Subject: Six-axis collaborative arm, 1,000 a year

Hello,

We build packing and machine-tending cells where people work at the same bench as the machine. For these we need a six-axis collaborative robot arm with its controller inside. We expect to take 1,000 a year.

It must carry 5 kg, gripper included, with the centre of that load up to 35 mm from the tool face. We need at least 570 mm from shoulder axis to tool face, and 150°/s at each joint. The base and forearm should turn at least 160° each way, the three bending joints 115°, and the tool 300°. Positions must repeat within ±0.1 mm. One person carries the arm, so 8.5 kg is the limit. Upright and without a gripper, it must stay under 1 m above the bench.

The work is indoor pick and place over two shifts, seldom at full stretch. The moving links get wiped down and must not catch sleeves, so no cables or screw heads may show on them. The arm must stop on contact with a person and obey our two-channel stop button. No joint may drop when power fails, yet we must be able to free the joints by hand with the motors dead.

Our mounting pad is 120 mm square, with four M6 threads on an 80 mm square and two 5 mm dowels 97 mm apart on a centre line. Plugs may overhang one side. The supply is 24 V DC, good for 200 W on average and 20 A in short bursts. Grippers fit ISO 9409-1-25-4-M4 and need 24 V at up to 1 A plus a two-wire serial line, through a central plug.

A precision machining and assembly shop will build it. It can't carry hardened steel dies for large parts, and its fitters work with hand tools, which must also do for joint repairs.

Regards

---

**What hangs on each joint**

The worst case is the arm stretched out level with 5 kg, its centre 35 mm beyond the tool face. I set 256 mm from shoulder to elbow, 231 mm to the wrist and 150 mm to the tool face, 637 mm in all. With the shoulder 240 mm up, the tool face stands at 877 mm upright.

I estimate the moving links, drives included, at 1.15 kg for the upper arm, 1.45 for the elbow link, 0.75 for the forearm, 0.8 for the wrist link and 0.15 for the tool flange. Load plus own weight then gives:

- shoulder: 49 N × 0.672 m + 14.4 = 47.4 N m
- elbow: 49 N × 0.416 m + 5.1 = 25.5 N m
- wrist: 49 N × 0.185 m + 0.8 = 9.9 N m

Forearm roll sees the same 9.9 N m when the wrist is bent square and level.

**One-sided joints and an S-shaped upper arm**

A fork at each pitch joint would hold its axis at both ends, but it needs a second bearing and a second neck, and the drive has to be threaded in between. I carry each pitch joint on one side, on a crossed roller bearing. The shoulder's bearing lies about 41 mm off the arm's middle plane. The 91 N beyond it gives 3.7 N m of tilt, and a sideways-bent wrist adds 9.9 N m, against a rating of 85 N m.

A straight upper arm would leave the forearm standing off to one side. Mine is an S: it meets the shoulder on one side and the elbow on the other, so the forearm returns to the plane of the base axis. The last three axes meet in one point, which gives the controller a closed solution for the wrist.

**A drive that disappears into its link**

Complete bought joint modules would put a housing inside a housing. Belts would need covers and tensioning. I build hollow drives into the links instead: strain wave gear, frameless motor, brake, two encoder rings and driver board in one line. The gear has practically no backlash, and 100:1 matches the motors' speed.

Size 14 gears take 10.8 N m on average, just above the wrist's load but far below the elbow's. The elbow gets a size 17 short cup, good for 27.8 N m. Base and shoulder get the full-length cup, good for 51 N m. It is 12.4 mm longer, which I don't want at the elbow.

With 65% gear efficiency, the shoulder motor needs 47.4 / 65 = 0.73 N m and gives 1.05. The elbow needs 0.39 of 0.52, the wrist 0.15 of 0.20. The base motor is shorter than the shoulder's, since it lifts nothing on a level bench. At 3,000 and 3,750 rpm the joints turn at 180 and 225°/s.

The brakes act before the gear: 0.7 N m holds 70 at the shoulder, 0.36 holds 36 at the elbow and 0.18 holds 18 at the wrist. All exceed the loads above.

The gear ring sets the link's diameter. A 60 mm ring in a 67 mm link leaves 3.5 mm of wall; the smaller ring is 50 mm in 56. Six lugs stop each drive in its link's mouth. One fits closely as a key, and radial screws clamp the drive. At the shoulder, eleven M2.5 screws at about 1,600 N hold 11 × 1,600 × 0.15 × 0.03 m = 79 N m by friction, above the 70 N m peak. At the tool, five M2 screws hold only 16 of 19 N m. Even with a quarter less preload, the key carries what is missing at under 60 MPa, against a yield of about 200 in A356-T6. A sprung steel band covers the screws.

The last drive differs because it turns the tool flange and no further casting. It lies wholly inside the wrist link and hangs on a nose ring.

**Hollow links without hard dies**

Two milled halves would put a long joint down each link. Die casting needs steel dies, and no solid core could be drawn from the S. Investment casting in A356 suits 1,000 sets: it gives the curved hollow in one piece, and only mouths, seats and threads are machined after heat treatment to T6. The skin is satin-finished; its lacquer for wiping isn't in the model yet.

Strength doesn't set the walls. In the upper arm's 3.2 mm tube, bending gives 47,400 / (π × 31.9² × 3.2) = 5 MPa. At the 70 N m peak, and tripled at a notch, that is 21 MPa, against some 60 in fatigue. Casting and stiffness ask for about 3 to 4 mm. The heavy places are the internal ledges that carry the output flanges; they need feeding or chilling at the foundry. In the upper arm I flare each ledge's cable slot by 25° a side, which lightens the ledge ends and lets the cable swing.

**Cables that twist on the axis**

A steel tube runs through each spinning motor shaft and turns only with the output. Its bore is 8 mm in the large drives and 6 mm in the small ones, for cable bundles of 5.3 and 4.1 mm. In the first five drives, rubber guards cover the tube ends, and sheet bridges keep the twist off the board plugs. At the tool I use a capsule slip ring, so its four wires don't wind up at all.

One encoder reads the motor. The other reads the output absolutely, so the arm knows its pose at switch-on and gear wind-up can be corrected.

The base holds a power board below the controller. Two stop switches in series cut the motor rail. The brake rail falls with them, so a stop needs no software. A sunk release button feeds the brake rail alone, from the supply or from a 24 V battery.

**Closing it with no screw in sight**

Each drive is built backward from the link on its output side. The output flange goes into the open cup first, then bearing, gear, motor and board. The fitter plugs in the cable outside the mouth of the link that will hold the motor, slides the drive home, fits the radial screws and springs the band over them. Repair runs in reverse. A small puller takes off the output encoder ring, and no bond is broken to open a drive. The brake sits behind a glued ring, so it is changed with the whole motor unit.

**Where the margins are thin**

- Payload, 5 kg at 35 mm: not shown yet. On my estimated masses the joints reach 47.4 of their lasting 50 N m, 25.5 of 27.8 and 9.9 of 10, so the links must be weighed and the sums redone before release. The wrist has almost nothing spare, so a longer gripper must weigh less. At the gears' rated-life torques of 31 and 16 N m, only 2.7 kg at the tool face, or 2.5 kg at 35 mm, can be held at full reach without end. The wrist gears' 7.4 N m allows 3.6 kg at 35 mm with the tool level, stretched or not. Gear life over two shifts stays open: I need your load cycle to work it out, and too short a life calls for larger gears. The cables' twisting life has to be tested.
- Reach: met, 637 mm.
- Height: met, 890 mm to the tip of the tool socket's guide pin.
- Speed: met joint by joint, at 180°/s or more. Shoulder, elbow and wrist lifting together at full load and speed would draw 18 A even before motor losses, over the 15 A fuse, so the controller has to slow combined moves to stay below it.
- Travel: met, with 178° at base and forearm, 128° at the tightest bending joint and 360° at the tool. Software alone limits it; there are no hard stops.
- Repeatability of ±0.1 mm: to be tested. It is 0.16 mrad at full reach.
- Mass: met on my estimates. The 4.3 kg from the upper arm outward, 1.75 for the shoulder and 1.45 for the base make 7.5 kg, a little over my own budget of 7.2 kg.
- No cables or screw heads on the links: met.
- Wiping and sleeves: to be tested. The skin is smooth, but the 0.5 mm seams between the links have no seal of their own.
- Stop on contact: to be tested. It is judged from motor current, and gear friction may mask a light touch. Where people reach, the controller must cap speed, and the motor torque beyond what load and motion need. The caps have to be set by measuring, so that contact forces stay within ISO/TS 15066, which may lengthen the cycle.
- Stop button: two channels provided; fault behaviour to be tested.
- Holding without power: met at rest by the brake torques above; the sag before the brakes close is to be tested.
- Freeing by hand: provided, effort to be tested. A freed joint drops under its load, so someone must support the arm. The drivers must therefore open one brake at a time, which the model doesn't provide yet: a tap on the release button picks the joint, whose number the status lamp blinks, and holding the button opens that brake in short pulses. How far the arm sinks at each has to be tested.
- Pad: met by a 107 mm foot; the power inlet overhangs on one side.
- Supply: 24 V met. The fuses add up to 15 + 2 + 2 = 19 A but let short peaks through, so the controller must also keep the total under 20 A; the 200 W average is to be tested on a real cycle.
- Gripper: hole pattern, 24 V at 1 A and serial pair met. Direct fit is missed for a flat-faced gripper: the holes lie 3 mm deep in a 38 mm recess, round a boss that stands 3.5 mm proud of the tool face, so it needs an adapter plate, which counts as payload. The flange must get a flat face with a centring bore and the socket sunk in it. A shorter socket and cable tube have to be worked out for that: socket and guide pin measure 16.5 mm, only 8.5 mm lie between tube and tool face, and the wrist can't carry a longer flange.
- Tooling and hand-tool repair: met. Motors, brakes and output bearings are made to my sizes, so their lead times are a risk.

The model that follows doesn't yet have the flat tool face. That holds up its release, because your grippers must bolt straight on. The tests of the pulsed brake opening and of the contact limits hold it up too, because people work within reach, and so does the weighing of the links, because the payload depends on it.

design.py (build123d, millimetres) builds the pieces and their assembly, and ends with product, the parts list, where each made piece names the folder of its shop programs. Its other words: bodies: what moves as one, the first standing still; joins: how the copies of a body hold; joints: a tree, each at 0 in the pose drawn; couples: gears, screws, belts and cables; order: each copy with the way it comes from, and how far; show: about six seconds of the product at work; stands: false if it is held, hung or bolted down; mounted: what a wall, door or bench holds; yearly: how many are made in a year; spec: the ratings, loads, sizes and flows of such a product; drives: what moves each axis; tools: tool points with their payload; unit: two parts of one bought reducer or screw; harnesses: wires and cables with their ends, holds and runs, cut to length. Part 1 of 3:

FILE: design.py
"""Six-axis collaborative arm for 5 kg: hollow cast links, six strain wave drives, controller in the base."""

import math
from dataclasses import dataclass, replace
from functools import cache
from typing import NamedTuple

from build123d import *


# ---------------------------------------------------------------- axes
SHOULDER_HEIGHT = 240  # bench to J2
UPPER_ARM_LENGTH = 256  # J2 to J3
FOREARM_LENGTH = 231  # J3 to J5
WRIST_LENGTH = 150  # J5 to the tool face
SHOULDER_ANGLE, ELBOW_ANGLE, WRIST_ANGLE = -60, 106, 86
TRAVEL = (178, 130, 135, 178, 128, 360)  # each way from upright, kept by the controller with no hard stop

# Where the link that holds a drive ends; the next link begins one SEAM further on
BASE_HEIGHT = 109
ARM_DRUM_END, WRIST_DRUM_END = 9, 11  # from the arm's middle plane
SHOULDER_DRUM_END = 9
ELBOW_TUBE_END, WRIST_TUBE_END = 133, 142  # from J3 and from J5
SEAM = 0.5
ARM_R, FOREARM_R = 33.5, 28
TOOL_LINK_R = 27  # not 25, which leaves no wall round the gear ring
BAND_WIDTH, BAND_THICK, BAND_GROOVE = 5, 0.5, 5.3  # the seam ring that hides the radial screws
BAND_LIP = 0.8  # keeps it on the link's end
BAND_GAP = 1  # degrees between its ends
RADIAL_SCREW_SETBACK, HEAD_SUNK = BAND_LIP + BAND_WIDTH / 2, 0.1  # from the link's end, and under the seam ring
RIM_EDGE = 0.2  # the break on both sides of a seam, which leaves the lip 0.6 of land
LINE_WIDTH, LINE_DEEP = 0.6, 0.3  # the faint lines where a drum runs into its neck


# ---------------------------------------------------------------- skins
class Row(NamedTuple):
    """A control section of a link. X is the pitch axis and Z runs along the link; the section stands on a line in the XZ plane."""
    x_in: float  # its end on the side of the drum and the slanted face
    z_in: float
    x_out: float  # its end on the link's back
    z_out: float
    half: float  # half width in Y
    wall: float
    widest: float = 0.5  # where it is widest, from the inner end
    full_in: float = 2  # 2 is an ellipse, 3 a full curve
    full_out: float = 2
    ridge: float = 0  # slope at the crease along the back


def drum(r, wall, *stations):
    """Sections of a cylinder about X, each by its x on the inner and on the outer side."""
    return tuple(Row(a, r, b, -r, r, wall) for a, b in stations)


def tube(r, wall, *stations):
    """Sections of a cylinder about Z, each by its z on the inner and on the outer side."""
    return tuple(Row(-r, a, r, b, r, wall) for a, b in stations)


SHOULDER_FOOT = SHOULDER_HEIGHT - BASE_HEIGHT
FOREARM_FOOT = FOREARM_LENGTH - ELBOW_TUBE_END
SHOULDER_ROWS = (  # shaped like the elbow link
    *drum(ARM_R, 4.5, (-SHOULDER_DRUM_END,) * 2, (15, 22), (31, 57)), *drum(ARM_R, 3.5, (39, 68)),
    Row(39, 35, 75, -25, ARM_R, 3.5, 0.45, 2.4, 2.2),
    Row(38, 40, 79, 6, 33, 3.5, 0.4, 3, 2.4, 0.1),
    Row(33, 50, 72, 42, 32, 3.5, 0.4, 2.8, 2.1),
    Row(19, 63, 53, 68, 32, 3.5, 0.4, 2.6),
    Row(-3, 72, 38, 84, 33, 3.5, 0.45, 2.3),
    Row(-28, 77, ARM_R, 92, ARM_R, 3.5),
    *tube(ARM_R, 4, (81, 98), (91, 106), (110, 116), (SHOULDER_FOOT - SEAM,) * 2))
UPPER_ARM_ROWS = (  # from the elbow down to the shoulder
    *drum(ARM_R, 3.8, (ARM_DRUM_END + SEAM,) * 2, (16, 22), (22, 36), (27, 47)),
    Row(29, 36, 58, -17, ARM_R, 3.2, 0.45, 2.8, 2, 0.1),
    Row(28, 41, 63, 17, 33, 3.2, 0.35, 2.9, 2.1, 0.15),
    Row(20, 56, 57, 53, 32, 3.2, 0.35, 2.8, 2.1, 0.1),
    Row(-5, 78, 43, 87, 31.5, 3.2, 0.4, 2.4),
    Row(-30, 100, ARM_R, 116, 33, 3.2),
    *tube(ARM_R, 3.2, (128, 146), (152, 171)),
    Row(-35, 170, 31, 181, ARM_R, 3.2),
    Row(-41, 190, 3, 194, 33, 3.5, 0.6, 2, 2.6),
    Row(-51, 213, -18, 208, 33, 3.5, 0.7, 2, 3),
    Row(-80, 237, -32, 216, 33, 3.5, 0.7, 2, 3),
    Row(-75, 274, -36, 220, ARM_R, 3.5, 0.55, 2, 2.8),
    *(Row(a, UPPER_ARM_LENGTH + ARM_R, b, UPPER_ARM_LENGTH - ARM_R, ARM_R, 3.8)
      for a, b in ((-60, -36), (-47, -31), (-30, -22), (-SHOULDER_DRUM_END - SEAM,) * 2)))
ELBOW_ROWS = (
    *drum(ARM_R, 4.5, (-ARM_DRUM_END,) * 2, (11, 16), (25, 42)), *drum(ARM_R, 3, (30, 53)),
    Row(30, 35, 59, -25, ARM_R, 3, 0.45, 2.4, 2.2),
    Row(29, 39, 64, 5, 32.5, 3, 0.4, 3, 2.4, 0.1),
    Row(25, 43, 56, 36, 29, 3, 0.35, 3, 2.2),
    Row(16, 50, 42, 59, 27.5, 3, 0.35, 3),
    Row(0, 59, 30, 73, 27.5, 3, 0.4, 2.6),
    Row(-23, 72, FOREARM_R, 83, FOREARM_R, 3),
    *tube(FOREARM_R, 3, (76, 91)), *tube(FOREARM_R, 4, (84, 99), (108, 114), (ELBOW_TUBE_END,) * 2))
FOREARM_ROWS = (  # from the wrist down to J4
    *drum(FOREARM_R, 4, (-WRIST_DRUM_END,) * 2, (6, 16), (17, 37)), *drum(FOREARM_R, 3, (22, 43)),
    Row(24, 29, 47, -23, FOREARM_R, 3, 0.5, 2.2, 2.2),
    Row(23, 33, 54, 9, FOREARM_R, 3, 0.45, 2.8, 2.5, 0.1),
    Row(16, 39, 49, 36, 27.5, 3, 0.4, 2.8),
    Row(1, 47, 34, 54, 27.5, 3, 0.4, 2.6),
    Row(-24, 58, FOREARM_R, 66, FOREARM_R, 3),
    *tube(FOREARM_R, 3.5, (63, 73), (70, 80), (84, 88), (FOREARM_FOOT - SEAM,) * 2))
WRIST_ROWS = (
    *drum(FOREARM_R, 3.5, (WRIST_DRUM_END + SEAM,) * 2, (16, 22), (22, 34), (27, 44)),
    Row(29, 30, 56, -12, FOREARM_R, 3, 0.45, 2.8, 2.1, 0.2),
    Row(28, 33, 60, 16, FOREARM_R, 3, 0.35, 2.9, 2.2, 0.25),
    Row(22, 42, 53, 45, 26.5, 3, 0.35, 2.8, 2.2, 0.25),
    Row(5, 53, 39, 70, 25.5, 3, 0.4, 2.3, 2.1, 0.2),
    Row(-22, 61, 29, 84, TOOL_LINK_R, 3, ridge=0.05),  # fuller, for a wall round the driver of J6
    *tube(TOOL_LINK_R, 3, (68, 93), (76, 102), (112, 125), (WRIST_TUBE_END,) * 2))
SECTIONS_A_ROW, SECTION_POINTS = 3, 24
CORE_PRINT = 12  # how far the hollow runs on past each mouth

# ---------------------------------------------------------------- threads and fits
PITCH = {2: 0.4, 2.5: 0.45, 3: 0.5, 4: 0.7, 5: 0.8}
CLEARANCE = {2: 2.4, 2.5: 2.9, 3: 3.4, 4: 4.5, 5: 5.5, 6: 6.6}  # ISO 273, medium
CAP_HEAD = {2: (3.8, 1.5), 3: (5.5, 2.5), 4: (7, 3), 5: (8.5, 4)}  # ISO 4762: head, key
SUNK_HEAD = 2.24  # ISO 10642: head, in thread diameters
TORX_HEAD, HEAD_PLAY = {2: (3.8, 0.3), 2.5: (4.7, 0.4), 3: (5.5, 0.4)}, 0.2  # ISO 14581: head and its rim; its play in the countersink
FIT = 0.03  # a spigot's play in its bore
CENTRING = 0.01  # the play of each spigot that centres a part of the gear
SEAT_PLAY, RELIEF = 0.02, 0.08  # in the link: of a drive's seat and lugs, and of what must not bear there
BOND, CLOSE_BOND = 0.05, 0.02  # play of a bonded seat
PRESS, SLIDE = 0.01, 0.02  # a ground bearing seat's oversize, k6; the play of a floating outer ring
EDGE = 0.3  # lead-in chamfer, and edge break


# ---------------------------------------------------------------- drives
REGISTER_HIGH, REGISTER_DEEP = 1, 1.2  # spigots of circular spline and output bearing, and their recesses
BOSS_THICK = 2  # of the flexspline
RING_PROUD = 0.5  # the output bearing's inner ring, over the outer one
LIP_SEAL_WIDTH = 2
BALL_BEARING_WIDTH, BEARING_LIP, WAVE_WASHER_HIGH = 4, 0.8, 0.7
FRONT_WALL, COVER_SPIGOT, WINDING_ROOM, STATOR_RIM, AIR_GAP = 5.5, 1.5, 0.8, 1, 0.4
LUG_WIDTHS, NOTCH_WIDTHS, LUG_HIGH = (6, *[5] * 5), (6, *[5.5] * 5), 3.5  # a drive's shoulder; the first lug is its key as well
LUG_RELIEF = 3, 0.2  # the round cut beside each lug, and its run past it
TUBE_WALL, TUBE_STEP, TUBE_PLAY, TUBE_LEAD_IN = 0.5, 1, 1, 1  # cable tube: its ends' wall, its thicker middle, that one's play and 15 degree lead-in
TUBE_BEARING_WIDTH, TUBE_SEAL, SEAL_TIGHT = 3, (4, 3), 0.2  # the seal: outside less shaft, and width
GUARD_WALL, GUARD_GRIP, GUARD_LIP, GUARD_ROOM, GUARD_TIGHT = 0.8, 2, 1, 2.4, 0.2
CAM_WEB, CAM_PILOT = 1.8, 2.7
SHAFT_STEP, SHAFT_FLAT = 0.2, 0.4  # a bearing slides freely as far as its seat
# Both encoders have poles about 1.2 long, whose field is down to a two-hundredth 2 mm away
OUTPUT_RING_D, OUTPUT_TRACKS, OUTPUT_SENSOR_ROOM, OUTPUT_RING_THICK = 28, 22.5, 1.3, 1.2  # two nonius tracks, either side of that circle
MOTOR_RING_D, MOTOR_TRACK, MOTOR_SENSOR_ROOM, CARRIER_THICK, RING_GAP = 34.5, 33, 1.6, 0.6, 0.4  # its sensor stands outside the output ring
BOARD_THICK, BOARD_HOLE, BOARD_MARGIN = 1.6, 2.2, 2.5
PILLAR_STUD, PILLAR_TAPPED = 6, 5.5
BRAKE_DISC, BRAKE_LEAD_SETBACK, BRAKE_NOTCH = (1, 1.7), 4.5, (3, 7)  # the friction flange and the disc's room; where the coil's leads leave; for their plug
# From the side of the link's neck
PILLAR_ANGLE, LEAD_ANGLE, BRAKE_LEAD_ANGLE, BRAKE_PLUG_ANGLE, TUBE_PLUG_ANGLE, NECK_PLUG_ANGLE = 0, 180, 300, 268, 50, -50
PLUG_PITCH, SENSOR_LEADS = 2, 6  # JST PHD; the leads of a motor's Hall sensors and thermistor
BRIDGE_THICK, BRIDGE_WIDTH, BRIDGE_HIGH, BRIDGE_FOOT = 0.8, 4.4, 8.5, 3.7  # the bus is tied to it; from its screw to its leg
FLANGE_SCREW_SUNK, FLANGE_SCREW, FLANGE_SEAT, COUNTERBORE = 3.2, 8, 2, 6
DOWEL_D, DOWEL_LENGTH, DOWEL_ANGLE, DOWEL_HOLE = 4, 8, 180, 5.5  # between output flange and driven link
LEDGE_THICK, LEDGE_TO_DOME, LEDGE_LAND, CABLE_SLOT = 10, 25, 4, 9
SLOT_FLARE = 25  # degrees a side in the upper arm: the bus swings clear, and the ledges' ends are lighter
LEDGE_INSET, LEDGE_EDGE, CAST_ROOT = 1.8, 1.5, 0.6  # its rim lies in the wall; radii of cast edges and corners
SKIRT_PLAY = 1.2  # of the driven link round the gear
CAM_SCREW, BOARD_SCREW, BRAKE_SCREW_SUNK = 4, 6, 3.2  # all M2
NOSE_WIDTH, NOSE_D, NOSE_BORE, NOSE_SCREW, NOSE_PILOT = 5, 50.2, 34, 10, (48.4, 1.2)
SLIP_RING_LENGTH, SLIP_RING_SPINDLE, SLIP_RING_HEAD, TETHER = 9, 3, 3.3, (4, 0.3)  # in and behind the cable tube of J6


@dataclass(eq=False)
class Drive:
    """One size of hollow drive. Z points to the output, and z = 0 is the circular spline's face toward the motor."""
    name: str
    size: int
    od: float  # circular spline, bearing and housings
    bolt_circle: float
    bolts: int
    register: float
    spline_width: float
    cup_length: float
    cup_bore: float
    cup_circle: float
    cup_screw: tuple  # thread, length
    clamp: tuple  # the clamp plate's diameter and thickness
    roller_circle: float
    bearing_width: float
    flange_d: float
    flange_thick: float
    flange_circle: float
    flange_angles: tuple
    tube_d: float
    front_bearing: tuple  # bore, outside
    rear_bearing: tuple
    tube_bearing: tuple
    stator_d: float
    stator_bore: float
    stack: float
    winding: float  # height of the end windings
    slots: int
    cover_flange: float
    bolt_length: float
    brake_d: float
    brake_width: float
    pillar: float
    board_d: float
    bus_plug_r: float
    motor_plug_r: float
    phase_pins: int  # contacts side by side for each phase of the motor
    lead_slot: tuple  # in the rear cover: its inner and outer radius
    radial_screw: tuple  # thread, length
    link_r: float
    bearing_back: float = 0  # how far the output bearing's outer ring reaches back round the cup
    nose: bool = False  # it lies wholly inside its link, and hangs on the nose ring
    variant: str = ""  # the first word of the pieces that are its own
    own: tuple = ()

    def called(self, piece):
        return f"{self.variant if piece in self.own else self.name} {piece}"

    def __post_init__(self):
        self.pitch_d = 2.54 * self.size
        self.mouth_d = NOSE_D if self.nose else self.od
        self.land_d = self.tube_d + TUBE_STEP
        self.shaft_bore = self.land_d + TUBE_PLAY
        self.collar_d = self.front_bearing[0] + 2
        self.rotor_seat = self.front_bearing[0] - SHAFT_STEP
        self.tail_d = self.rear_bearing[0] - SHAFT_STEP
        self.disc_d = self.stator_d - 13.5
        self.cam_circle = (self.land_d + TUBE_SEAL[0] + self.collar_d) / 2
        self.brake_circle = self.brake_d - 5.6
        self.pillar_circle = self.board_d - 2 * BOARD_MARGIN
        self.lead_r = self.stator_d / 2 - 3.6
        self.plug_columns = math.ceil(self.phase_pins / 2) * 3 + SENSOR_LEADS // 2
        self.slot_length = PLUG_PITCH * self.plug_columns + 4
        self.hub_d = self.tube_d + 3
        self.board_bore = self.hub_d + 1
        self.bridge_span = self.pillar_circle * math.sin(math.pi / PILLARS)
        self.bridge_r = self.pillar_circle / 2 * math.cos(math.pi / PILLARS)
        self.flange_grip = self.flange_thick - FLANGE_SCREW_SUNK
        self.z_bearing_back = self.cup_length - self.bearing_back
        self.z_bearing_front = self.cup_length + self.bearing_width
        self.z_output = self.z_bearing_front + RING_PROUD
        self.z_ledge = self.z_output + self.flange_thick
        self.z_clamp = self.cup_length - BOSS_THICK - self.clamp[1]
        self.z_pilot = self.z_clamp + 0.5  # short of the cup screws' heads
        self.z_front_bearing = -REGISTER_DEEP - BEARING_LIP
        self.z_stack = -FRONT_WALL - WINDING_ROOM - self.winding
        self.z_leads = self.z_stack - self.stack - self.winding
        self.z_cover = self.z_leads - 0.7
        self.z_housing_end = self.z_cover - COVER_SPIGOT
        self.z_brake = self.z_housing_end - self.cover_flange
        self.z_washer = self.z_brake + BEARING_LIP
        self.z_rear_bearing = self.z_washer + WAVE_WASHER_HIGH + BALL_BEARING_WIDTH
        self.z_brake_hub = self.z_brake - 4.5
        self.z_board = self.z_brake - self.pillar
        self.z_output_ring = self.z_board + OUTPUT_SENSOR_ROOM
        self.z_carrier = self.z_output_ring + OUTPUT_RING_THICK + RING_GAP
        self.z_tube_bearing = self.z_carrier + TUBE_BEARING_WIDTH
        self.z_shaft_end = self.z_tube_bearing + 2 * RING_GAP
        self.z_hub_end = self.z_board - 0.4
        self.z_tube_end = self.z_hub_end - EDGE - GUARD_GRIP
        self.z_tube_front = self.z_ledge - GUARD_LIP


CUP_SCREWS, CAM_SCREWS, PILLARS = 6, 4, 3
ARM = Drive("Arm", 17, od=60, bolt_circle=54, bolts=12, register=48, spline_width=5, cup_length=15.5, cup_bore=11, cup_circle=19,
            cup_screw=(5, 22), clamp=(29, 2.5), roller_circle=42.5, bearing_width=11, flange_d=49, flange_thick=6, flange_circle=40,
            flange_angles=tuple(a for a in range(0, 360, 30) if a % 180), tube_d=9, front_bearing=(20, 27), rear_bearing=(15, 21), tube_bearing=(9, 14),
            stator_d=48, stator_bore=33, stack=20, winding=2.5, slots=18, cover_flange=2.5, bolt_length=60, brake_d=45, brake_width=12, pillar=16,
            board_d=57, bus_plug_r=23.5, motor_plug_r=21.2, phase_pins=3, lead_slot=(17.3, 23.3), radial_screw=(2.5, 8), link_r=ARM_R)
WRIST = Drive("Wrist", 14, od=50, bolt_circle=44, bolts=6, register=38, spline_width=4.5, cup_length=12.5, cup_bore=11, cup_circle=17,
              cup_screw=(3, 18), clamp=(24.5, 2), roller_circle=35, bearing_width=9, flange_d=44, flange_thick=5, flange_circle=35,
              flange_angles=tuple(range(30, 360, 60)), tube_d=7, front_bearing=(17, 23), rear_bearing=(12, 18), tube_bearing=(7, 11),
              stator_d=38, stator_bore=24, stack=12, winding=2, slots=12, cover_flange=2, bolt_length=45, brake_d=36, brake_width=10, pillar=14,
              board_d=48, bus_plug_r=20.2, motor_plug_r=20.2, phase_pins=1, lead_slot=(12.5, 21.5), radial_screw=(2.5, 8), link_r=FOREARM_R)
GEAR_PIECES = ("circular spline", "flexspline", "wave generator", "gear housing")
BEARING_PIECES = ("output bearing outer ring", "output bearing inner ring", "lip seal")
MOTOR_PIECES = ("motor stator", "motor windings", "motor rotor", "motor housing", "rotor shaft", "cable tube", "through bolt")
# J1 has a full-length cup and a larger bearing, and J2, which carries the most weight, a longer motor as well
LONG_ARM = replace(ARM, variant="Shoulder", own=GEAR_PIECES + BEARING_PIECES, spline_width=6.5, cup_length=27.9, roller_circle=49, bearing_back=9)
SHOULDER_DRIVE = replace(LONG_ARM, own=LONG_ARM.own + MOTOR_PIECES, stack=30, bolt_length=70)
ELBOW_DRIVE = replace(ARM, variant="Elbow", own=(*GEAR_PIECES, *MOTOR_PIECES, "brake body", "brake disc", "driver board"), stack=15, bolt_length=55)
TOOL_DRIVE = replace(WRIST, variant="Tool", own=("motor housing", "driver board", "radial screw", "seam ring"), nose=True, radial_screw=(2, 6),
                     link_r=TOOL_LINK_R)
DRIVES = (LONG_ARM, SHOULDER_DRIVE, ELBOW_DRIVE, WRIST, WRIST, TOOL_DRIVE)

# ---------------------------------------------------------------- tool end
TOOL_FLANGE_D, TOOL_EDGE, TOOL_RECESS_D, TOOL_RECESS_DEEP, TOOL_BOSS_D = 52, 1.5, 38, 3, 14
TOOL_SCALLOPS, TOOL_SCALLOP_D, TOOL_SCALLOP_CIRCLE = 6, 10, 32
TOOL_CIRCLE, TOOL_THREAD, TOOL_PIN = 25, 4, 4  # the holes of ISO 9409-1-25-4-M4; a tool centres in the recess
TOOL_BOSS_PROUD, TOOL_COLLAR, GUIDE_PIN = 3.5, (13, 1.5), (2.5, 8)
TOOL_SOCKET_D, SOCKET_KEY, KEY_ANGLE, SET_SCREW, SET_SCREW_ANGLE = 9, (2, 1.5), 270, (2, 3), 180
SOCKET_THREAD, SOCKET_PITCH, SOCKET_TAIL, SOCKET_COLLAR = 10, 0.75, 7, (13, 3)  # panel sockets of the M8 size
Z_NOSE = WRIST.z_bearing_front + NOSE_WIDTH  # J6 lies wholly inside the wrist link, which ends here
Z_TOOL_FACE = Z_NOSE + WRIST_LENGTH - WRIST_TUBE_END
Z_TOOL_FLOOR = Z_TOOL_FACE - TOOL_RECESS_DEEP
Z_TOOL_BOSS = Z_TOOL_FACE + TOOL_BOSS_PROUD

# ---------------------------------------------------------------- base
FOOT_WIDTH, FOOT_CORNER, FOOT_THICK, COLUMN_FOOT_R, COLUMN_TAPER_TOP = 107, 20, 8, 42, 100
FOOT_HOLES, FOOT_DOWELS, FOOT_DOWEL_D = 80, 97, 5
FOOT_ROUND, FOOT_EDGE = 1, 0.5  # its cast upper edge and its milled lower one
BOX_WIDTH, BOX_HEIGHT, BOX_CORNER, BOX_FRONT, BOX_MIDDLE, BOX_LEAN = 46, 66, 4, 48, 49, 7
WINDOW, PANEL_THICK, PANEL_SCREWS = (32, 58, 6), 2, (38, 56)
INLET_AT, LAMP_AT, BUTTON_AT, SIGNAL_SOCKETS_AT = (0, -16), (-8, 3), (8, 3), ((-8, 17), (8, 17))  # their places across and up the panel
INLET_THREAD, INLET_BACK, INLET_PINS, LAMP_THREAD, LAMP_BACK = 20, 10, 9, 6, 10
BUTTON_THREAD, BUTTON_BACK = 8, 12  # frees the brakes
RESISTOR, RESISTOR_AT, RESISTOR_SCREWS = (26, 46, 7), (1, 0), 38  # the brake resistor, cooled by the bottom cover
OPENING_R, COVER_D, COVER_THICK, COVER_SEAT, COVER_CIRCLE = 36, 89, 3, 3.2, 78
BASE_BOARD_D, BASE_BOARD_HOLE, BASE_PILLARS, CONTROLLER_EDGE = 68, 3.2, ((10, 27), (10, -27), (-29, 0)), 15
LOW_PILLAR, HIGH_PILLAR, BASE_SCREW, PILLAR_SCREW = 12, 10, 8, 6  # all M3
Z_POWER_BOARD = COVER_SEAT + LOW_PILLAR
Z_CONTROLLER = Z_POWER_BOARD + BOARD_THICK + HIGH_PILLAR
PANEL = Pos(BOX_FRONT, 0, BOX_MIDDLE) * Rot(0, -BOX_LEAN, 0) * Plane.YZ.location

# ---------------------------------------------------------------- where links and drives lie
UPPER_ARM_LINE = Pos(0, 0, SHOULDER_HEIGHT) * Rot(SHOULDER_ANGLE, 0, 0) * Pos(0, 0, UPPER_ARM_LENGTH)
FOREARM_LINE = UPPER_ARM_LINE * Rot(ELBOW_ANGLE, 0, 0)
SHOULDER_PLACE = Pos(0, 0, SHOULDER_HEIGHT) * Rot(180, 0, 0)
UPPER_ARM_PLACE = UPPER_ARM_LINE * Rot(180, 0, 0)
ELBOW_PLACE = FOREARM_LINE * Rot(0, 0, 180)
FOREARM_PLACE = FOREARM_LINE * Pos(0, 0, FOREARM_LENGTH) * Rot(0, 180, 0)
WRIST_PLACE = FOREARM_LINE * Pos(0, 0, FOREARM_LENGTH) * Rot(WRIST_ANGLE, 0, 0)


def across(x, z=0, neck=1):
    """A pitch drive's frame in a link."""
    return Plane((x, 0, z), x_dir=(0, 0, neck), z_dir=(x, 0, 0)).location


def along(z, way):
    """A roll drive's frame in a link."""
    return Plane((0, 0, z), x_dir=(1, 0, 0), z_dir=(0, 0, way)).location


# Each drive in the link that holds it, and in the link that it turns
J1_SEAT, J1_CUP = along(BASE_HEIGHT, 1), along(SHOULDER_FOOT, -1)
J2_SEAT, J2_CUP = across(-SHOULDER_DRUM_END), across(-SHOULDER_DRUM_END, UPPER_ARM_LENGTH, -1)
J3_SEAT, J3_CUP = across(-ARM_DRUM_END), across(ARM_DRUM_END)
J4_SEAT, J4_CUP = along(ELBOW_TUBE_END, 1), along(FOREARM_FOOT, -1)
J5_SEAT, J5_CUP = across(-WRIST_DRUM_END), across(WRIST_DRUM_END)
NOSE_TURN = Rot(0, 0, 180 / WRIST.bolts)  # the radial screws of J6 lie between those of its nose ring
J6_SEAT, J6_MOUTH = along(WRIST_TUBE_END - Z_NOSE, 1), along(WRIST_TUBE_END, 1) * NOSE_TURN
J1, J2, J3 = J1_SEAT, SHOULDER_PLACE * J2_SEAT, ELBOW_PLACE * J3_SEAT
J4, J5, J6 = ELBOW_PLACE * J4_SEAT, FOREARM_PLACE * J5_SEAT, WRIST_PLACE * J6_SEAT
STATORS = {ARM: (J1, J2, J3), WRIST: (J4, J5, J6)}
OUTPUTS = {ARM: (SHOULDER_PLACE * J1_CUP, UPPER_ARM_PLACE * J2_CUP, UPPER_ARM_PLACE * J3_CUP),
           WRIST: (FOREARM_PLACE * J4_CUP, WRIST_PLACE * J5_CUP, J6)}
# The same frames for the shared pieces that lie beyond a longer cup, or behind another length of motor
HUBS = OUTPUTS | {ARM: [frame * Pos(0, 0, d.cup_length - ARM.cup_length) for frame, d in zip(OUTPUTS[ARM], DRIVES)]}
REARS, TAILS = (frames | {ARM: [frame * Pos(0, 0, ARM.stack - d.stack) for frame, d in zip(frames[ARM], DRIVES)]} for frames in (STATORS, OUTPUTS))
UP, DOWN = (Align.CENTER, Align.CENTER, Align.MIN), (Align.CENTER, Align.CENTER, Align.MAX)
OVER = Rot(180, 0, 0)


# ================================================================ features that many pieces share
def half_section(*corners):
    """The sketch of a turned piece from its corners (diameter, z); a third number chamfers that corner."""
    points = [Vector(c[0] / 2, c[1]) for c in corners]
    outline = []
    for k, (corner, point) in enumerate(zip(corners, points)):
        neighbours = points[k - 1], points[(k + 1) % len(points)]
        outline += [point + (n - point).normalized() * corner[2] for n in neighbours] if len(corner) > 2 else [point]
    with BuildSketch(Plane.XZ) as sketch:
        with BuildLine():
            Polyline(*outline, close=True)
        make_face()
    return sketch.sketch


def ring_section(bore, outside, z0, z1):
    return half_section((bore, z0), (outside, z0), (outside, z1), (bore, z1))


def circle_of(diameter, count, z=0, start=0):
    """Places on a bolt circle, facing +Z; count may be the angles themselves."""
    angles = count if isinstance(count, tuple) else [start + 360 * k / count for k in range(count)]
    return [Rot(0, 0, a) * Pos(diameter / 2, 0, z) for a in angles]


def facing_back(places):
    return [place * OVER for place in places]


def bolt_places(d, z):
    return circle_of(d.bolt_circle, d.bolts, z, 180 / d.bolts)


def radial_places(d, diameter, end=0):
    """The radial screws under a seam ring, facing outward: between the through bolts, but not under the link's neck."""
    return [place * Rot(0, 90, 0) for place in circle_of(diameter, d.bolts, end - RADIAL_SCREW_SETBACK)[1:]]


def lugs(d, widths=LUG_WIDTHS):
    """The angle and width of each lug or notch, between the radial screws; the key lets a drive in one way only."""
    return [(180 / d.bolts + 360 * k / len(widths), width) for k, width in enumerate(widths)]


def lug_sketch(d, widths, play=0):
    with BuildSketch() as star:
        for angle, width in lugs(d, widths):
            with PolarLocations(d.mouth_d / 2 - 1, 1, angle):
                Rectangle(d.link_r - d.mouth_d / 2 + 3, width - play, align=(Align.MIN, Align.CENTER))
    return star.sketch


def lug_collar(d, z=0):
    """The corners of the turned collar that the lugs are milled from; they carry on the seam ring's groove and lip."""
    groove = 2 * (d.link_r - BAND_THICK)
    return ((d.mouth_d - SEAT_PLAY, z - LUG_HIGH), (groove, z - LUG_HIGH, EDGE), (groove, z - BAND_LIP), (2 * d.link_r, z - BAND_LIP),
            (2 * d.link_r, z, RIM_EDGE))


def lug_relief_places(d):
    """Two beside each lug, on the seat's own circle."""
    seat = (d.mouth_d - SEAT_PLAY) / 2
    asides = [(angle, side * (width - SEAT_PLAY + LUG_RELIEF[0]) / 2) for angle, width in lugs(d) for side in (-1, 1)]
    return [Rot(0, 0, angle) * Pos(math.sqrt(seat ** 2 - aside ** 2), aside) for angle, aside in asides]


def between_lugs(d):
    """What the mill takes of the collar, down from z = 0."""
    with BuildPart() as gaps:
        with BuildSketch():
            Circle(d.link_r + 1)
            Circle((d.mouth_d - SEAT_PLAY) / 2, mode=Mode.SUBTRACT)
            with Locations(*lug_relief_places(d)):
                Circle(LUG_RELIEF[0] / 2)
            add(lug_sketch(d, LUG_WIDTHS, SEAT_PLAY), mode=Mode.SUBTRACT)
        extrude(amount=-LUG_HIGH - LUG_RELIEF[1])
    return gaps.part


def thread_depth(thread, engaged):
    return engaged + 1.5 * PITCH[thread] + 0.05


def drill_depth(thread, engaged):
    return thread_depth(thread, engaged) + 2 * PITCH[thread]


def tapped_hole(thread, engaged):
    """A blind tapped hole down from z = 0, for a screw that goes in so far."""
    core, tapped, drilled = thread - PITCH[thread], thread_depth(thread, engaged), drill_depth(thread, engaged)
    with BuildPart() as hole:
        revolve(half_section((0, 0), (thread, 0), (thread, -tapped), (core, -tapped), (core, -drilled), (0, -drilled - 0.18 * core)), Axis.Z)
    return hole.part


# ================================================================ links
def inset(rows):
    """The rows of the hollow: each end of a row moves in by its wall, square to the link's outline."""
    sides = []
    for column, way in ((0, 1), (2, -1)):
        points = [Vector(row[column], row[column + 1]) for row in rows]
        normals = [(b - a).normalized().cross(Vector(0, 0, way)) for a, b in zip(points, points[1:])]
        mitres = [a + b for a, b in zip(normals[:1] + normals, normals + normals[-1:])]
        moved = [p + m * (2 * row.wall / m.dot(m)) for p, m, row in zip(points, mitres, rows)]
        moved[0] += (points[0] - points[1]).normalized() * CORE_PRINT  # the hollow runs out of both mouths
        moved[-1] += (points[-1] - points[-2]).normalized() * CORE_PRINT
        sides.append(moved)
    return tuple(Row(a.X, a.Y, b.X, b.Y, row.half - row.wall, *row[5:]) for a, b, row in zip(*sides, rows))


def faired(rows):
    """Close sections on the cubic B-spline that has the rows as its control points."""
    net = [[2 * a - b for a, b in zip(rows[0], rows[1])], *rows, [2 * a - b for a, b in zip(rows[-1], rows[-2])]]
    sections = []
    for span in range(len(rows) - 1):
        for t in (step / SECTIONS_A_ROW for step in range(SECTIONS_A_ROW)):
            weights = (1 - t) ** 3, 3 * t ** 3 - 6 * t * t + 4, -3 * t ** 3 + 3 * t * t + 3 * t + 1, t ** 3
            sections.append(Row(*(sum(w * v for w, v in zip(weights, column)) / 6 for column in zip(*net[span:span + 4]))))
    return [*sections, rows[-1]]


def outline(row):
    """One section of a link, closed at its back."""
    inner, outer = Vector(row.x_in, 0, row.z_in), Vector(row.x_out, 0, row.z_out)
    middle, side = inner + (outer - inner) * row.widest, Vector(0, row.half, 0)
    step, points = 2 * math.pi / SECTION_POINTS, []
    for k in range(SECTION_POINTS + 1):
        c, s = math.cos(k * step), math.sin(k * step)
        full, depth = (row.full_out, outer - middle) if c > 0 else (row.full_in, middle - inner)
        reach = (abs(c) ** full + abs(s) ** full) ** (-1 / full) / (1 + row.ridge * abs(s) * max(c, 0) ** 2)
        points.append(middle + (depth * c + side * s) * reach)
    crease = (outer - middle) * row.ridge
    return Wire([Edge.make_spline(points, [(side - crease) * step, (side + crease) * step], parameters=list(range(len(points))), scale=False)])


@cache
def skin(rows):
    """Lofted with its crease in the YZ plane, and turned back."""
    return Solid.make_loft([outline(row).transformed((0, 0, 90)) for row in faired(rows)]).transformed((0, 0, -90))


def ledge(d, r, thick, flare):
    """The cast ring in a driven link to which the output flange is screwed, open toward the neck for the cable."""
    bore = d.flange_circle / 2 - LEDGE_LAND
    with BuildPart() as ring:
        with BuildSketch(Plane.XY.offset(d.z_ledge - FLANGE_SEAT - 1)):
            Circle(r - LEDGE_INSET if thick == LEDGE_TO_DOME else 2 * r)
            Circle(bore, mode=Mode.SUBTRACT)
            if flare:
                side = [(x, CABLE_SLOT / 2 + (x - bore) * math.tan(math.radians(flare))) for x in (bore / 2, r)]
                Polygon(*((x, -y) for x, y in side), *side[::-1], align=None, mode=Mode.SUBTRACT)
            else:
                Rectangle(2 * r, CABLE_SLOT, align=(Align.MIN, Align.CENTER), mode=Mode.SUBTRACT)
        extrude(amount=FLANGE_SEAT + 1 + thick)
        fillet(ring.edges(), LEDGE_EDGE)
    return ring.part


def ledge_screw_places(d):
    return facing_back(circle_of(d.flange_circle, d.flange_angles, d.z_ledge))


def dowel_places(d, z):
    return circle_of(d.flange_circle, 1, z, DOWEL_ANGLE)


def rim_break(r, z, outward):
    """The section that the chamfer mill takes off the outside of a mouth."""
    step, outside = outward * RIM_EDGE, 2 * (r + RIM_EDGE)
    return half_section((2 * r - 4 * RIM_EDGE, z + step), (outside, z + step), (outside, z - 2 * step))


def cup_cut(d):
    """What is machined out of a driven link: the skirt round the gear, its rim, the flange's seat, its threads and its dowel hole."""
    skirt, floor = d.od + SKIRT_PLAY, d.z_ledge - FLANGE_SEAT
    with BuildPart() as cut:
        revolve(half_section((0, 0), (skirt + 2 * (EDGE + SEAM), 0), (skirt, SEAM + EDGE), (skirt, floor), (d.flange_d, floor, EDGE),
                             (d.flange_d, d.z_ledge), (0, d.z_ledge)), Axis.Z)
        revolve(rim_break(d.link_r, SEAM, -1), Axis.Z)
        with Locations(*ledge_screw_places(d)):
            add(tapped_hole(3, FLANGE_SCREW - d.flange_grip))
        with Locations(*dowel_places(d, d.z_ledge)):
            Cylinder((DOWEL_D + SEAT_PLAY) / 2, DOWEL_HOLE, align=UP)
    return cut.part


def seat_steps(d):
    """Diameter and depth of each step of a drive's bore. That of J6 narrows round its board and screws, where the link narrows too."""
    board = BOARD_THICK + 0.4 - d.z_board
    if not d.nose:
        return [(d.od, board + BRIDGE_THICK)]
    return [(NOSE_D, Z_NOSE), (d.od, Z_NOSE - d.z_brake + 4), (d.board_d + 0.8, Z_NOSE + board), (d.pillar_circle + CAP_HEAD[2][0] + 0.8, Z_NOSE + board + 2.2)]


def seat_cut(d):
    """What is machined out of a link that holds a drive: its bore, its rim, the seam ring's groove, the lugs' notches and the radial holes."""
    groove = 2 * (d.link_r - BAND_THICK)
    with BuildPart() as cut:
        revolve(half_section((0, EDGE), (d.mouth_d + 4 * EDGE, EDGE), (d.mouth_d, -EDGE), (0, -EDGE)), Axis.Z)
        for diameter, depth in seat_steps(d):
            Cylinder(diameter / 2, depth, align=DOWN)
        revolve(rim_break(d.link_r, 0, 1), Axis.Z)
        revolve(ring_section(groove, 2 * d.link_r + 2, -BAND_LIP - BAND_GROOVE, -BAND_LIP), Axis.Z)
        extrude(lug_sketch(d, NOTCH_WIDTHS), LUG_HIGH, both=True)
        with Locations(*radial_places(d, groove - 2 * HEAD_SUNK)):
            add(torx_hole(d.radial_screw[0], d.link_r - d.od / 2))
    return cut.part


def torx_hole(thread, depth):
    """For a screw whose top lies at z = 0."""
    (head, rim), hole = TORX_HEAD[thread], CLEARANCE[thread]
    with BuildPart() as cut:
        revolve(half_section((0, 0.2), (head + HEAD_PLAY, 0.2), (head + HEAD_PLAY, HEAD_PLAY / 2 - rim), (hole, (hole - head) / 2 - rim),
                             (hole, -depth), (0, -depth)), Axis.Z)
    return cut.part


def countersunk_hole(thread, depth):
    head, hole = SUNK_HEAD * thread, CLEARANCE[thread]
    with BuildPart() as cut:
        revolve(half_section((0, 0.2), (head + 0.4, 0.2), (hole, (hole - head) / 2), (hole, -depth), (0, -depth)), Axis.Z)
    return cut.part


class Link(NamedTuple):
    rows: tuple
    cups: tuple  # (frame, drive, outer radius, depth of the ledge) of each output that it is screwed to
    seats: tuple  # (frame, drive) of each drive that it holds
    lines: tuple = ()  # (section of the skin, z from which on it shows) of each faint line
    flare: float = 0  # of its cable slots, toward the neck


SHOULDER = Link(SHOULDER_ROWS, ((J1_CUP, LONG_ARM, ARM_R, LEDGE_THICK),), ((J2_SEAT, SHOULDER_DRIVE),))
UPPER_ARM = Link(UPPER_ARM_ROWS, ((J3_CUP, ELBOW_DRIVE, ARM_R, LEDGE_TO_DOME), (J2_CUP, SHOULDER_DRIVE, ARM_R, LEDGE_TO_DOME)), (), flare=SLOT_FLARE)
ELBOW_LINK = Link(ELBOW_ROWS, (), ((J3_SEAT, ELBOW_DRIVE), (J4_SEAT, WRIST)), ((11, 20), (14, 24)))
FOREARM = Link(FOREARM_ROWS, ((J4_CUP, WRIST, FOREARM_R, LEDGE_THICK),), ((J5_SEAT, WRIST),))
WRIST_LINK = Link(WRIST_ROWS, ((J5_CUP, WRIST, FOREARM_R, LEDGE_TO_DOME),), ((J6_MOUTH, TOOL_DRIVE),), ((7, -20),))


def faint_line(row, start):
    """A shallow groove along one section of the skin."""
    inner, outer = Vector(row.x_in, row.z_in), Vector(row.x_out, row.z_out)

    def grown(by):
        step = (outer - inner).normalized() * by
        return Face(outline(Row(*tuple(inner - step)[:2], *tuple(outer + step)[:2], row.half + by, *row[5:])))
    with BuildPart() as groove:
        extrude(grown(1) - grown(-LINE_DEEP), LINE_WIDTH / 2, both=True)
        split(bisect_by=Plane.XY.offset(start))
    return groove.part


def lined_skin(link, rows):
    with BuildPart() as body:
        add(skin(rows))
        for section, start in link.lines:
            add(faint_line(faired(link.rows)[section], start), mode=Mode.SUBTRACT)
    return body.part


def cored_room(link):
    """The hollow of a link as it is cast."""
    with BuildPart() as room:
        add(skin(inset(link.rows)))
        for frame, d, r, thick in link.cups:
            with Locations(frame):
                add(ledge(d, r, thick, link.flare), mode=Mode.SUBTRACT)
            if thick == LEDGE_THICK:  # it meets the wall square
                fillet(room.edges(Select.NEW), CAST_ROOT)
    return room.part


def machined_link(link):
    with BuildPart() as shell:
        add(lined_skin(link, link.rows))
        add(cored_room(link), mode=Mode.SUBTRACT)
        for frame, d, *_ in link.cups:
            with Locations(frame):
                add(cup_cut(d), mode=Mode.SUBTRACT)
        for frame, d in link.seats:
            with Locations(frame):
                add(seat_cut(d), mode=Mode.SUBTRACT)
    return shell.part


def make_shoulder():
    return machined_link(SHOULDER)


def make_upper_arm():
    return machined_link(UPPER_ARM)


def make_elbow_link():
    return machined_link(ELBOW_LINK)


def make_forearm():
    return machined_link(FOREARM)


def make_wrist_link():
    return machined_link(WRIST_LINK)


def make_seam_ring(r):
    """A split spring band, its gap on the side that is least seen."""
    with BuildPart() as band:
        revolve(ring_section(2 * (r - BAND_THICK), 2 * r, -BAND_WIDTH, 0), Axis.Z, 360 - BAND_GAP)
    return band.part


# ================================================================ base
def base_body(stock=0):
    """Foot, column and connector box; stock is the machining allowance on their end faces."""
    with BuildPart() as body:
        with BuildSketch(Plane.XY.offset(-stock)):
            RectangleRounded(FOOT_WIDTH, FOOT_WIDTH, FOOT_CORNER)
        extrude(amount=FOOT_THICK + stock)
        fillet(body.edges().group_by(Axis.Z)[-1], FOOT_ROUND)
        revolve(half_section((0, FOOT_THICK), (2 * COLUMN_FOOT_R, FOOT_THICK), (2 * ARM_R, COLUMN_TAPER_TOP), (2 * ARM_R, BASE_HEIGHT + stock),
                             (0, BASE_HEIGHT + stock)), Axis.Z)
        fillet([e for e in body.edges().filter_by(GeomType.CIRCLE) if abs(e.radius - COLUMN_FOOT_R) < 0.01], 1.5)
        with BuildSketch(Plane(PANEL).offset(stock)):
            RectangleRounded(BOX_WIDTH, BOX_HEIGHT, BOX_CORNER)
        extrude(amount=-0.6 * BOX_FRONT)
        fillet(body.edges(Select.NEW), CAST_ROOT)
    return body.part


def base_room():
    """It narrows to a land that guides the whole motor housing of J1."""
    with BuildPart() as room:
        revolve(half_section((0, -CORE_PRINT), (2 * OPENING_R, -CORE_PRINT), (2 * OPENING_R, 11), (76, 14), (65, 69), (ARM.od - 2, 75),
                             (ARM.od - 2, BASE_HEIGHT + CORE_PRINT), (0, BASE_HEIGHT + CORE_PRINT)), Axis.Z)
        with BuildSketch(Plane(PANEL).offset(CORE_PRINT)):
            RectangleRounded(*WINDOW)
        extrude(amount=-0.6 * BOX_FRONT - CORE_PRINT)
    return room.part


def panel_screw_places(z=0):
    return [Pos(x * PANEL_SCREWS[0] / 2, y * PANEL_SCREWS[1] / 2, z) for x in (-1, 1) for y in (-1, 1)]


def cover_screw_places(z):
    return facing_back(circle_of(COVER_CIRCLE, 4, z, 45))


def make_base():
    with BuildPart() as base:
        add(base_body())
        add(base_room(), mode=Mode.SUBTRACT)
        with Locations(J1_SEAT):
            add(seat_cut(LONG_ARM), mode=Mode.SUBTRACT)
        Cylinder(COVER_D / 2 + SEAM, COVER_SEAT, align=UP, mode=Mode.SUBTRACT)
        chamfer(base.faces().sort_by(Axis.Z)[0].outer_wire().edges(), FOOT_EDGE)
        underside, cover_seat = base.faces().filter_by(Plane.XY).sort_by(Axis.Z)[:2]
        chamfer(underside.inner_wires().edges() + cover_seat.inner_wires().edges(), EDGE)
        chamfer(base.faces().filter_by(Plane(PANEL)).edges(), EDGE)
        with GridLocations(FOOT_HOLES, FOOT_HOLES, 2, 2):
            Cylinder(CLEARANCE[6] / 2, FOOT_THICK, align=UP, mode=Mode.SUBTRACT)
        with GridLocations(0, FOOT_DOWELS, 1, 2):
            Cylinder(FOOT_DOWEL_D / 2, FOOT_THICK, align=UP, mode=Mode.SUBTRACT)
        with Locations(*cover_screw_places(COVER_SEAT)):
            add(tapped_hole(3, BASE_SCREW - COVER_THICK), mode=Mode.SUBTRACT)
        with Locations(*[PANEL * place for place in panel_screw_places()]):
            add(tapped_hole(3, BASE_SCREW - PANEL_THICK), mode=Mode.SUBTRACT)
    return base.part


PANEL_HOLES = ((INLET_AT, INLET_THREAD + 0.2), (LAMP_AT, LAMP_THREAD + 0.2), (BUTTON_AT, BUTTON_THREAD + 0.2),
               *((at, SOCKET_THREAD + 0.2) for at in SIGNAL_SOCKETS_AT))


def make_connector_panel():
    with BuildPart() as panel:
        with BuildSketch():
            RectangleRounded(BOX_WIDTH, BOX_HEIGHT, BOX_CORNER)
        extrude(amount=PANEL_THICK)
        with Locations(*panel_screw_places()):
            Hole(CLEARANCE[3] / 2)
        for at, diameter in PANEL_HOLES:
            with Locations(at):
                Hole(diameter / 2)
    return panel.part


def base_pillar_places(z):
    return [Pos(x, y, z) for x, y in BASE_PILLARS]


def resistor_screw_places(z, at=RESISTOR_AT):
    return facing_back([Pos(at) * Pos(0, side * RESISTOR_SCREWS / 2, z) for side in (-1, 1)])


def make_bottom_cover():
    with BuildPart() as cover:
        Cylinder(COVER_D / 2, COVER_THICK, align=UP)
        with Locations(*cover_screw_places(0), *facing_back(base_pillar_places(0)), *resistor_screw_places(0)):
            add(countersunk_hole(3, COVER_THICK), mode=Mode.SUBTRACT)
    return cover.part


def make_power_board():
    with BuildPart() as board:
        Cylinder(BASE_BOARD_D / 2, BOARD_THICK, align=UP)
        with Locations(*BASE_PILLARS):
            Hole(BASE_BOARD_HOLE / 2)
    return board.part


def make_controller_board():
    """Cut back on the panel's side, where the power board's plugs stand."""
    with BuildPart() as board:
        add(make_power_board())
        split(bisect_by=Plane.YZ.offset(CONTROLLER_EDGE), keep=Keep.BOTTOM)
    return board.part


# ================================================================ drives: made pieces
def cup_screw_engaged(d):
    return d.cup_screw[1] - (d.z_output - d.z_clamp)


def radial_engaged(d):
    return d.radial_screw[1] - (d.link_r - BAND_THICK - HEAD_SUNK - d.mouth_d / 2)


def flange_screw_places(d):
    return facing_back(circle_of(d.flange_circle, d.flange_angles, d.z_ledge - d.flange_grip))


def output_flange_section(d):
    pilot, bore, guard = d.cup_bore - CENTRING, d.tube_d + BOND, d.tube_d + GUARD_ROOM
    floor = d.z_tube_front - GUARD_GRIP
    return half_section((bore, d.z_pilot), (pilot, d.z_pilot, EDGE), (pilot, d.z_output), (d.flange_d - FIT, d.z_output, EDGE),
                        (d.flange_d - FIT, d.z_ledge, 0.5), (guard, d.z_ledge, EDGE), (guard, floor), (bore, floor))


def make_output_flange(d):
    """Its pilot centres the output bearing, flexspline and clamp plate, and holds the cable tube."""
    with BuildPart() as flange:
        revolve(output_flange_section(d), Axis.Z)
        with Locations(*circle_of(d.cup_circle, CUP_SCREWS, d.z_output)):
            Cylinder(d.cup_screw[0] / 2, d.flange_thick, align=UP, mode=Mode.SUBTRACT)
        with Locations(*flange_screw_places(d)):
            Cylinder(COUNTERBORE / 2, d.flange_thick, align=UP, mode=Mode.SUBTRACT)
            Cylinder(CLEARANCE[3] / 2, d.flange_grip, align=DOWN, mode=Mode.SUBTRACT)
        with Locations(*dowel_places(d, d.z_ledge)):
            Hole(DOWEL_D / 2)
    return flange.part


def cable_tube_section(d, stock=0):
    """The seal runs on its hard middle, whose shoulders bear on the output flange and carry the tube bearing. Stock is left for grinding."""
    bore, seat, land = d.tube_d - 2 * TUBE_WALL, d.tube_d - CENTRING + stock, d.land_d + stock
    return half_section((bore, d.z_tube_end), (seat, d.z_tube_end, 0.2), (seat, d.z_tube_bearing), (land - TUBE_STEP / 2, d.z_tube_bearing),
                        (land, d.z_tube_bearing + TUBE_LEAD_IN), (land, d.z_pilot), (d.tube_d, d.z_pilot), (d.tube_d, d.z_tube_front, EDGE),
                        (bore, d.z_tube_front))


def make_cable_tube(d):
    with BuildPart() as pipe:
        revolve(cable_tube_section(d), Axis.Z)
    return pipe.part


def make_cable_guard(d):
    """A rubber cap for the tube's end, which lies at z = 0."""
    bore, seat, outside = d.tube_d - 2 * TUBE_WALL, d.tube_d - GUARD_TIGHT, d.tube_d + 2 * GUARD_WALL
    with BuildPart() as guard:
        revolve(half_section((seat, -GUARD_GRIP), (outside, -GUARD_GRIP), (outside, GUARD_LIP), (bore, GUARD_LIP), (bore, 0), (seat, 0)), Axis.Z)
        fillet(guard.edges().filter_by(GeomType.CIRCLE).group_by(Axis.Z)[-1].sort_by(SortBy.RADIUS)[0], GUARD_WALL)
    return guard.part


def clamp_plate_section(d):
    top = d.z_clamp + d.clamp[1]
    return half_section((d.cup_bore, d.z_clamp, EDGE), (d.clamp[0], d.z_clamp, EDGE), (d.clamp[0], top, 0.5), (d.cup_bore, top, EDGE))


def make_clamp_plate(d):
    with BuildPart() as plate:
        revolve(clamp_plate_section(d), Axis.Z)
        with Locations(*circle_of(d.cup_circle, CUP_SCREWS, d.z_clamp)):
            Hole(CLEARANCE[d.cup_screw[0]] / 2)
    return plate.part


def gear_housing_section(d):
    return half_section((d.register, d.spline_width, EDGE), (d.od - 0.1, d.spline_width, EDGE), (d.od - 0.1, d.z_bearing_back, EDGE),
                        (d.register, d.z_bearing_back, EDGE))


def make_gear_housing(d):
    """One bore centres the circular spline and the output bearing on each other."""
    with BuildPart() as housing:
        revolve(gear_housing_section(d), Axis.Z)
        with Locations(*bolt_places(d, d.z_bearing_back)):
            Hole(CLEARANCE[3] / 2)
    return housing.part

def motor_housing_section(d):
    seat, windings, bore = d.front_bearing[1] + CLOSE_BOND, d.stator_d - 2 * STATOR_RIM, d.stator_d + BOND
    outside = d.od - (RELIEF if d.nose else SEAT_PLAY)
    return half_section(*([(outside, 0, EDGE)] if d.nose else lug_collar(d)), (d.register, 0, EDGE), (d.register, -REGISTER_DEEP), (seat - 2, -REGISTER_DEEP),
                        (seat - 2, d.z_front_bearing), (seat, d.z_front_bearing), (seat, -FRONT_WALL, EDGE), (windings, -FRONT_WALL),
                        (windings, d.z_stack), (bore, d.z_stack), (bore, d.z_housing_end, EDGE), (outside, d.z_housing_end, 0.5))


def pillar_places(d, z):
    return facing_back(circle_of(d.pillar_circle, PILLARS, z, PILLAR_ANGLE))


def make_motor_housing(d):
    """Its lugs stop it in the link; the wide one clocks it, and carries the joint's torque with the radial screws."""
    with BuildPart() as housing:
        revolve(motor_housing_section(d), Axis.Z)
        with Locations(*bolt_places(d, 0)):
            Hole(CLEARANCE[3] / 2)
        with Locations(*pillar_places(d, d.z_housing_end)):
            add(tapped_hole(2, PILLAR_STUD - d.cover_flange), mode=Mode.SUBTRACT)
        if not d.nose:
            add(between_lugs(d), mode=Mode.SUBTRACT)
            with Locations(*radial_places(d, d.od)):
                add(tapped_hole(d.radial_screw[0], radial_engaged(d)), mode=Mode.SUBTRACT)
    return housing.part


def rear_cover_section(d):
    seat = d.rear_bearing[1] + SLIDE
    return half_section((seat - 3, d.z_brake), (d.od - 0.2, d.z_brake, EDGE), (d.od - 0.2, d.z_housing_end, EDGE), (d.stator_d, d.z_housing_end),
                        (d.stator_d, d.z_cover, EDGE), (seat + 3.5, d.z_cover), (seat + 3.5, d.z_rear_bearing, EDGE), (seat, d.z_rear_bearing, EDGE),
                        (seat, d.z_washer), (seat - 3, d.z_washer))


def brake_screw_places(d, z):
    return facing_back(circle_of(d.brake_circle, PILLARS, z, PILLAR_ANGLE))


def make_rear_cover(d):
    """Carries the rear rotor bearing and the brake; the motor's leads pass its slot."""
    with BuildPart() as cover:
        revolve(rear_cover_section(d), Axis.Z)
        with Locations(*bolt_places(d, d.z_brake)):
            Hole(CLEARANCE[3] / 2)
        with Locations(*pillar_places(d, d.z_brake)):
            Hole(CLEARANCE[2] / 2)
        with Locations(*brake_screw_places(d, d.z_brake)):
            Hole(2 / 2)
        with BuildSketch(Plane.XY.offset(d.z_brake)):
            with PolarLocations(sum(d.lead_slot) / 2, 1, LEAD_ANGLE):
                SlotOverall(d.slot_length, d.lead_slot[1] - d.lead_slot[0], rotation=90)
        extrude(amount=d.z_cover - d.z_brake, mode=Mode.SUBTRACT)
    return cover.part


def rotor_shaft_section(d, stock=0):
    """Stock is what the lathe leaves on the collar and the two bearing seats, which are ground in one setting."""
    front, rear, shoulder = d.front_bearing[0] + PRESS + stock, d.rear_bearing[0] + PRESS + stock, d.rear_bearing[0] + 2
    gland, z_gland = d.land_d + TUBE_SEAL[0], CAM_PILOT - TUBE_SEAL[1]
    z_front, z_rear = d.z_front_bearing - BALL_BEARING_WIDTH, d.z_rear_bearing - BALL_BEARING_WIDTH
    return half_section((d.shaft_bore, z_gland), (gland, z_gland), (gland, CAM_PILOT, EDGE), (d.collar_d + stock, CAM_PILOT, EDGE),
                        (d.collar_d + stock, d.z_front_bearing), (front, d.z_front_bearing),
                        (front, z_front + EDGE), (d.rotor_seat, z_front), (d.rotor_seat, d.z_rear_bearing + 0.5, EDGE), (shoulder, d.z_rear_bearing + 0.5),
                        (shoulder, d.z_rear_bearing), (rear, d.z_rear_bearing), (rear, z_rear), (d.tail_d, z_rear - EDGE), (d.tail_d, d.z_shaft_end, EDGE),
                        (d.shaft_bore, d.z_shaft_end))


def make_rotor_shaft(d):
    """The wave generator is screwed to its collar; two flats on its tail drive the brake disc."""
    with BuildPart() as shaft:
        revolve(rotor_shaft_section(d), Axis.Z)
        with Locations(*circle_of(d.cam_circle, CAM_SCREWS, CAM_PILOT)):
            add(tapped_hole(2, CAM_SCREW - CAM_WEB), mode=Mode.SUBTRACT)
        with Locations(*circle_of(d.tail_d - 2 * SHAFT_FLAT, 2, d.z_brake)):
            Box(2, d.tail_d, d.pillar, align=(Align.MIN, Align.CENTER, Align.MAX), mode=Mode.SUBTRACT)
    return shaft.part


def make_driver_board(d):
    """Its underside, with the two angle sensors, faces the encoder rings."""
    with BuildPart() as board:
        revolve(ring_section(d.board_bore, d.board_d, 0, BOARD_THICK), Axis.Z)
        with Locations(*pillar_places(d, 0)):
            Hole(BOARD_HOLE / 2)
    return board.part


def make_tie_bridge(d):
    """A bent strip over the driver board, from one of its screws to the next."""
    leg, end, t = d.bridge_span / 2 - BRIDGE_FOOT, (d.bridge_span + BRIDGE_WIDTH) / 2, BRIDGE_THICK
    with BuildPart() as bridge:
        with BuildSketch(Plane.XZ) as side:
            Polygon((0, BRIDGE_HIGH - t), (leg - t, BRIDGE_HIGH - t), (leg - t, 0), (end, 0), (end, t), (leg, t), (leg, BRIDGE_HIGH), (0, BRIDGE_HIGH), align=None)
            for corner, radius in (((leg - t, BRIDGE_HIGH - t), t), ((leg, t), t), ((leg - t, 0), 2 * t), ((leg, BRIDGE_HIGH), 2 * t)):
                fillet(side.vertices().sort_by_distance(corner)[0], radius)
            mirror(about=Plane.YZ)
        extrude(amount=BRIDGE_WIDTH / 2, both=True)
        with GridLocations(d.bridge_span, 0, 2, 1):
            Hole(CLEARANCE[2] / 2)
    return bridge.part


def nose_ring_section():
    back, rim = WRIST.z_bearing_front, WRIST.z_bearing_front - NOSE_PILOT[1]
    return half_section((NOSE_BORE, back, 0.8), (NOSE_PILOT[0], back), (NOSE_PILOT[0], rim, 0.2), (NOSE_D - SEAT_PLAY, rim, EDGE),
                        *lug_collar(TOOL_DRIVE, Z_NOSE), (NOSE_BORE, Z_NOSE, EDGE))


def nose_screw_places():
    return circle_of(WRIST.bolt_circle, WRIST.bolts, Z_NOSE - HEAD_SUNK)


def nose_radial_places():
    return [NOSE_TURN * place for place in radial_places(TOOL_DRIVE, NOSE_D, Z_NOSE)]


def make_nose_ring():
    """Its rim centres it on the output bearing of J6, whose lugs and radial screws it carries."""
    with BuildPart() as ring:
        revolve(nose_ring_section(), Axis.Z)
        with Locations(Pos(0, 0, Z_NOSE) * NOSE_TURN):
            add(between_lugs(TOOL_DRIVE), mode=Mode.SUBTRACT)
        with Locations(*nose_screw_places()):
            add(torx_hole(3, NOSE_WIDTH), mode=Mode.SUBTRACT)
        with Locations(*nose_radial_places()):
            add(tapped_hole(TOOL_DRIVE.radial_screw[0], radial_engaged(TOOL_DRIVE)), mode=Mode.SUBTRACT)
    return ring.part


# ================================================================ tool flange
def tool_flange_section():
    d = WRIST
    pilot, bore, hub = d.cup_bore - CENTRING, d.tube_d + BOND, NOSE_BORE - 1
    return half_section((bore, d.z_pilot), (pilot, d.z_pilot, EDGE), (pilot, d.z_output), (hub, d.z_output, EDGE), (hub, Z_NOSE + SEAM),
                        (TOOL_FLANGE_D, Z_NOSE + SEAM, 0.5), (TOOL_FLANGE_D, Z_TOOL_FACE, TOOL_EDGE), (TOOL_BOSS_D, Z_TOOL_FACE),
                        (TOOL_BOSS_D, Z_TOOL_BOSS, EDGE), (TOOL_SOCKET_D, Z_TOOL_BOSS, EDGE), (TOOL_SOCKET_D, d.z_tube_front), (bore, d.z_tube_front - 0.2))


def set_screw_places(diameter=TOOL_BOSS_D):
    return [place * Rot(0, 90, 0) for place in circle_of(diameter, 1, Z_TOOL_BOSS - SET_SCREW[0], SET_SCREW_ANGLE)]


def tool_screw_places():
    return circle_of(TOOL_CIRCLE, 4, Z_TOOL_FLOOR, 45)


def tool_pin_places():
    return circle_of(TOOL_CIRCLE, 1, Z_TOOL_FLOOR, 90)
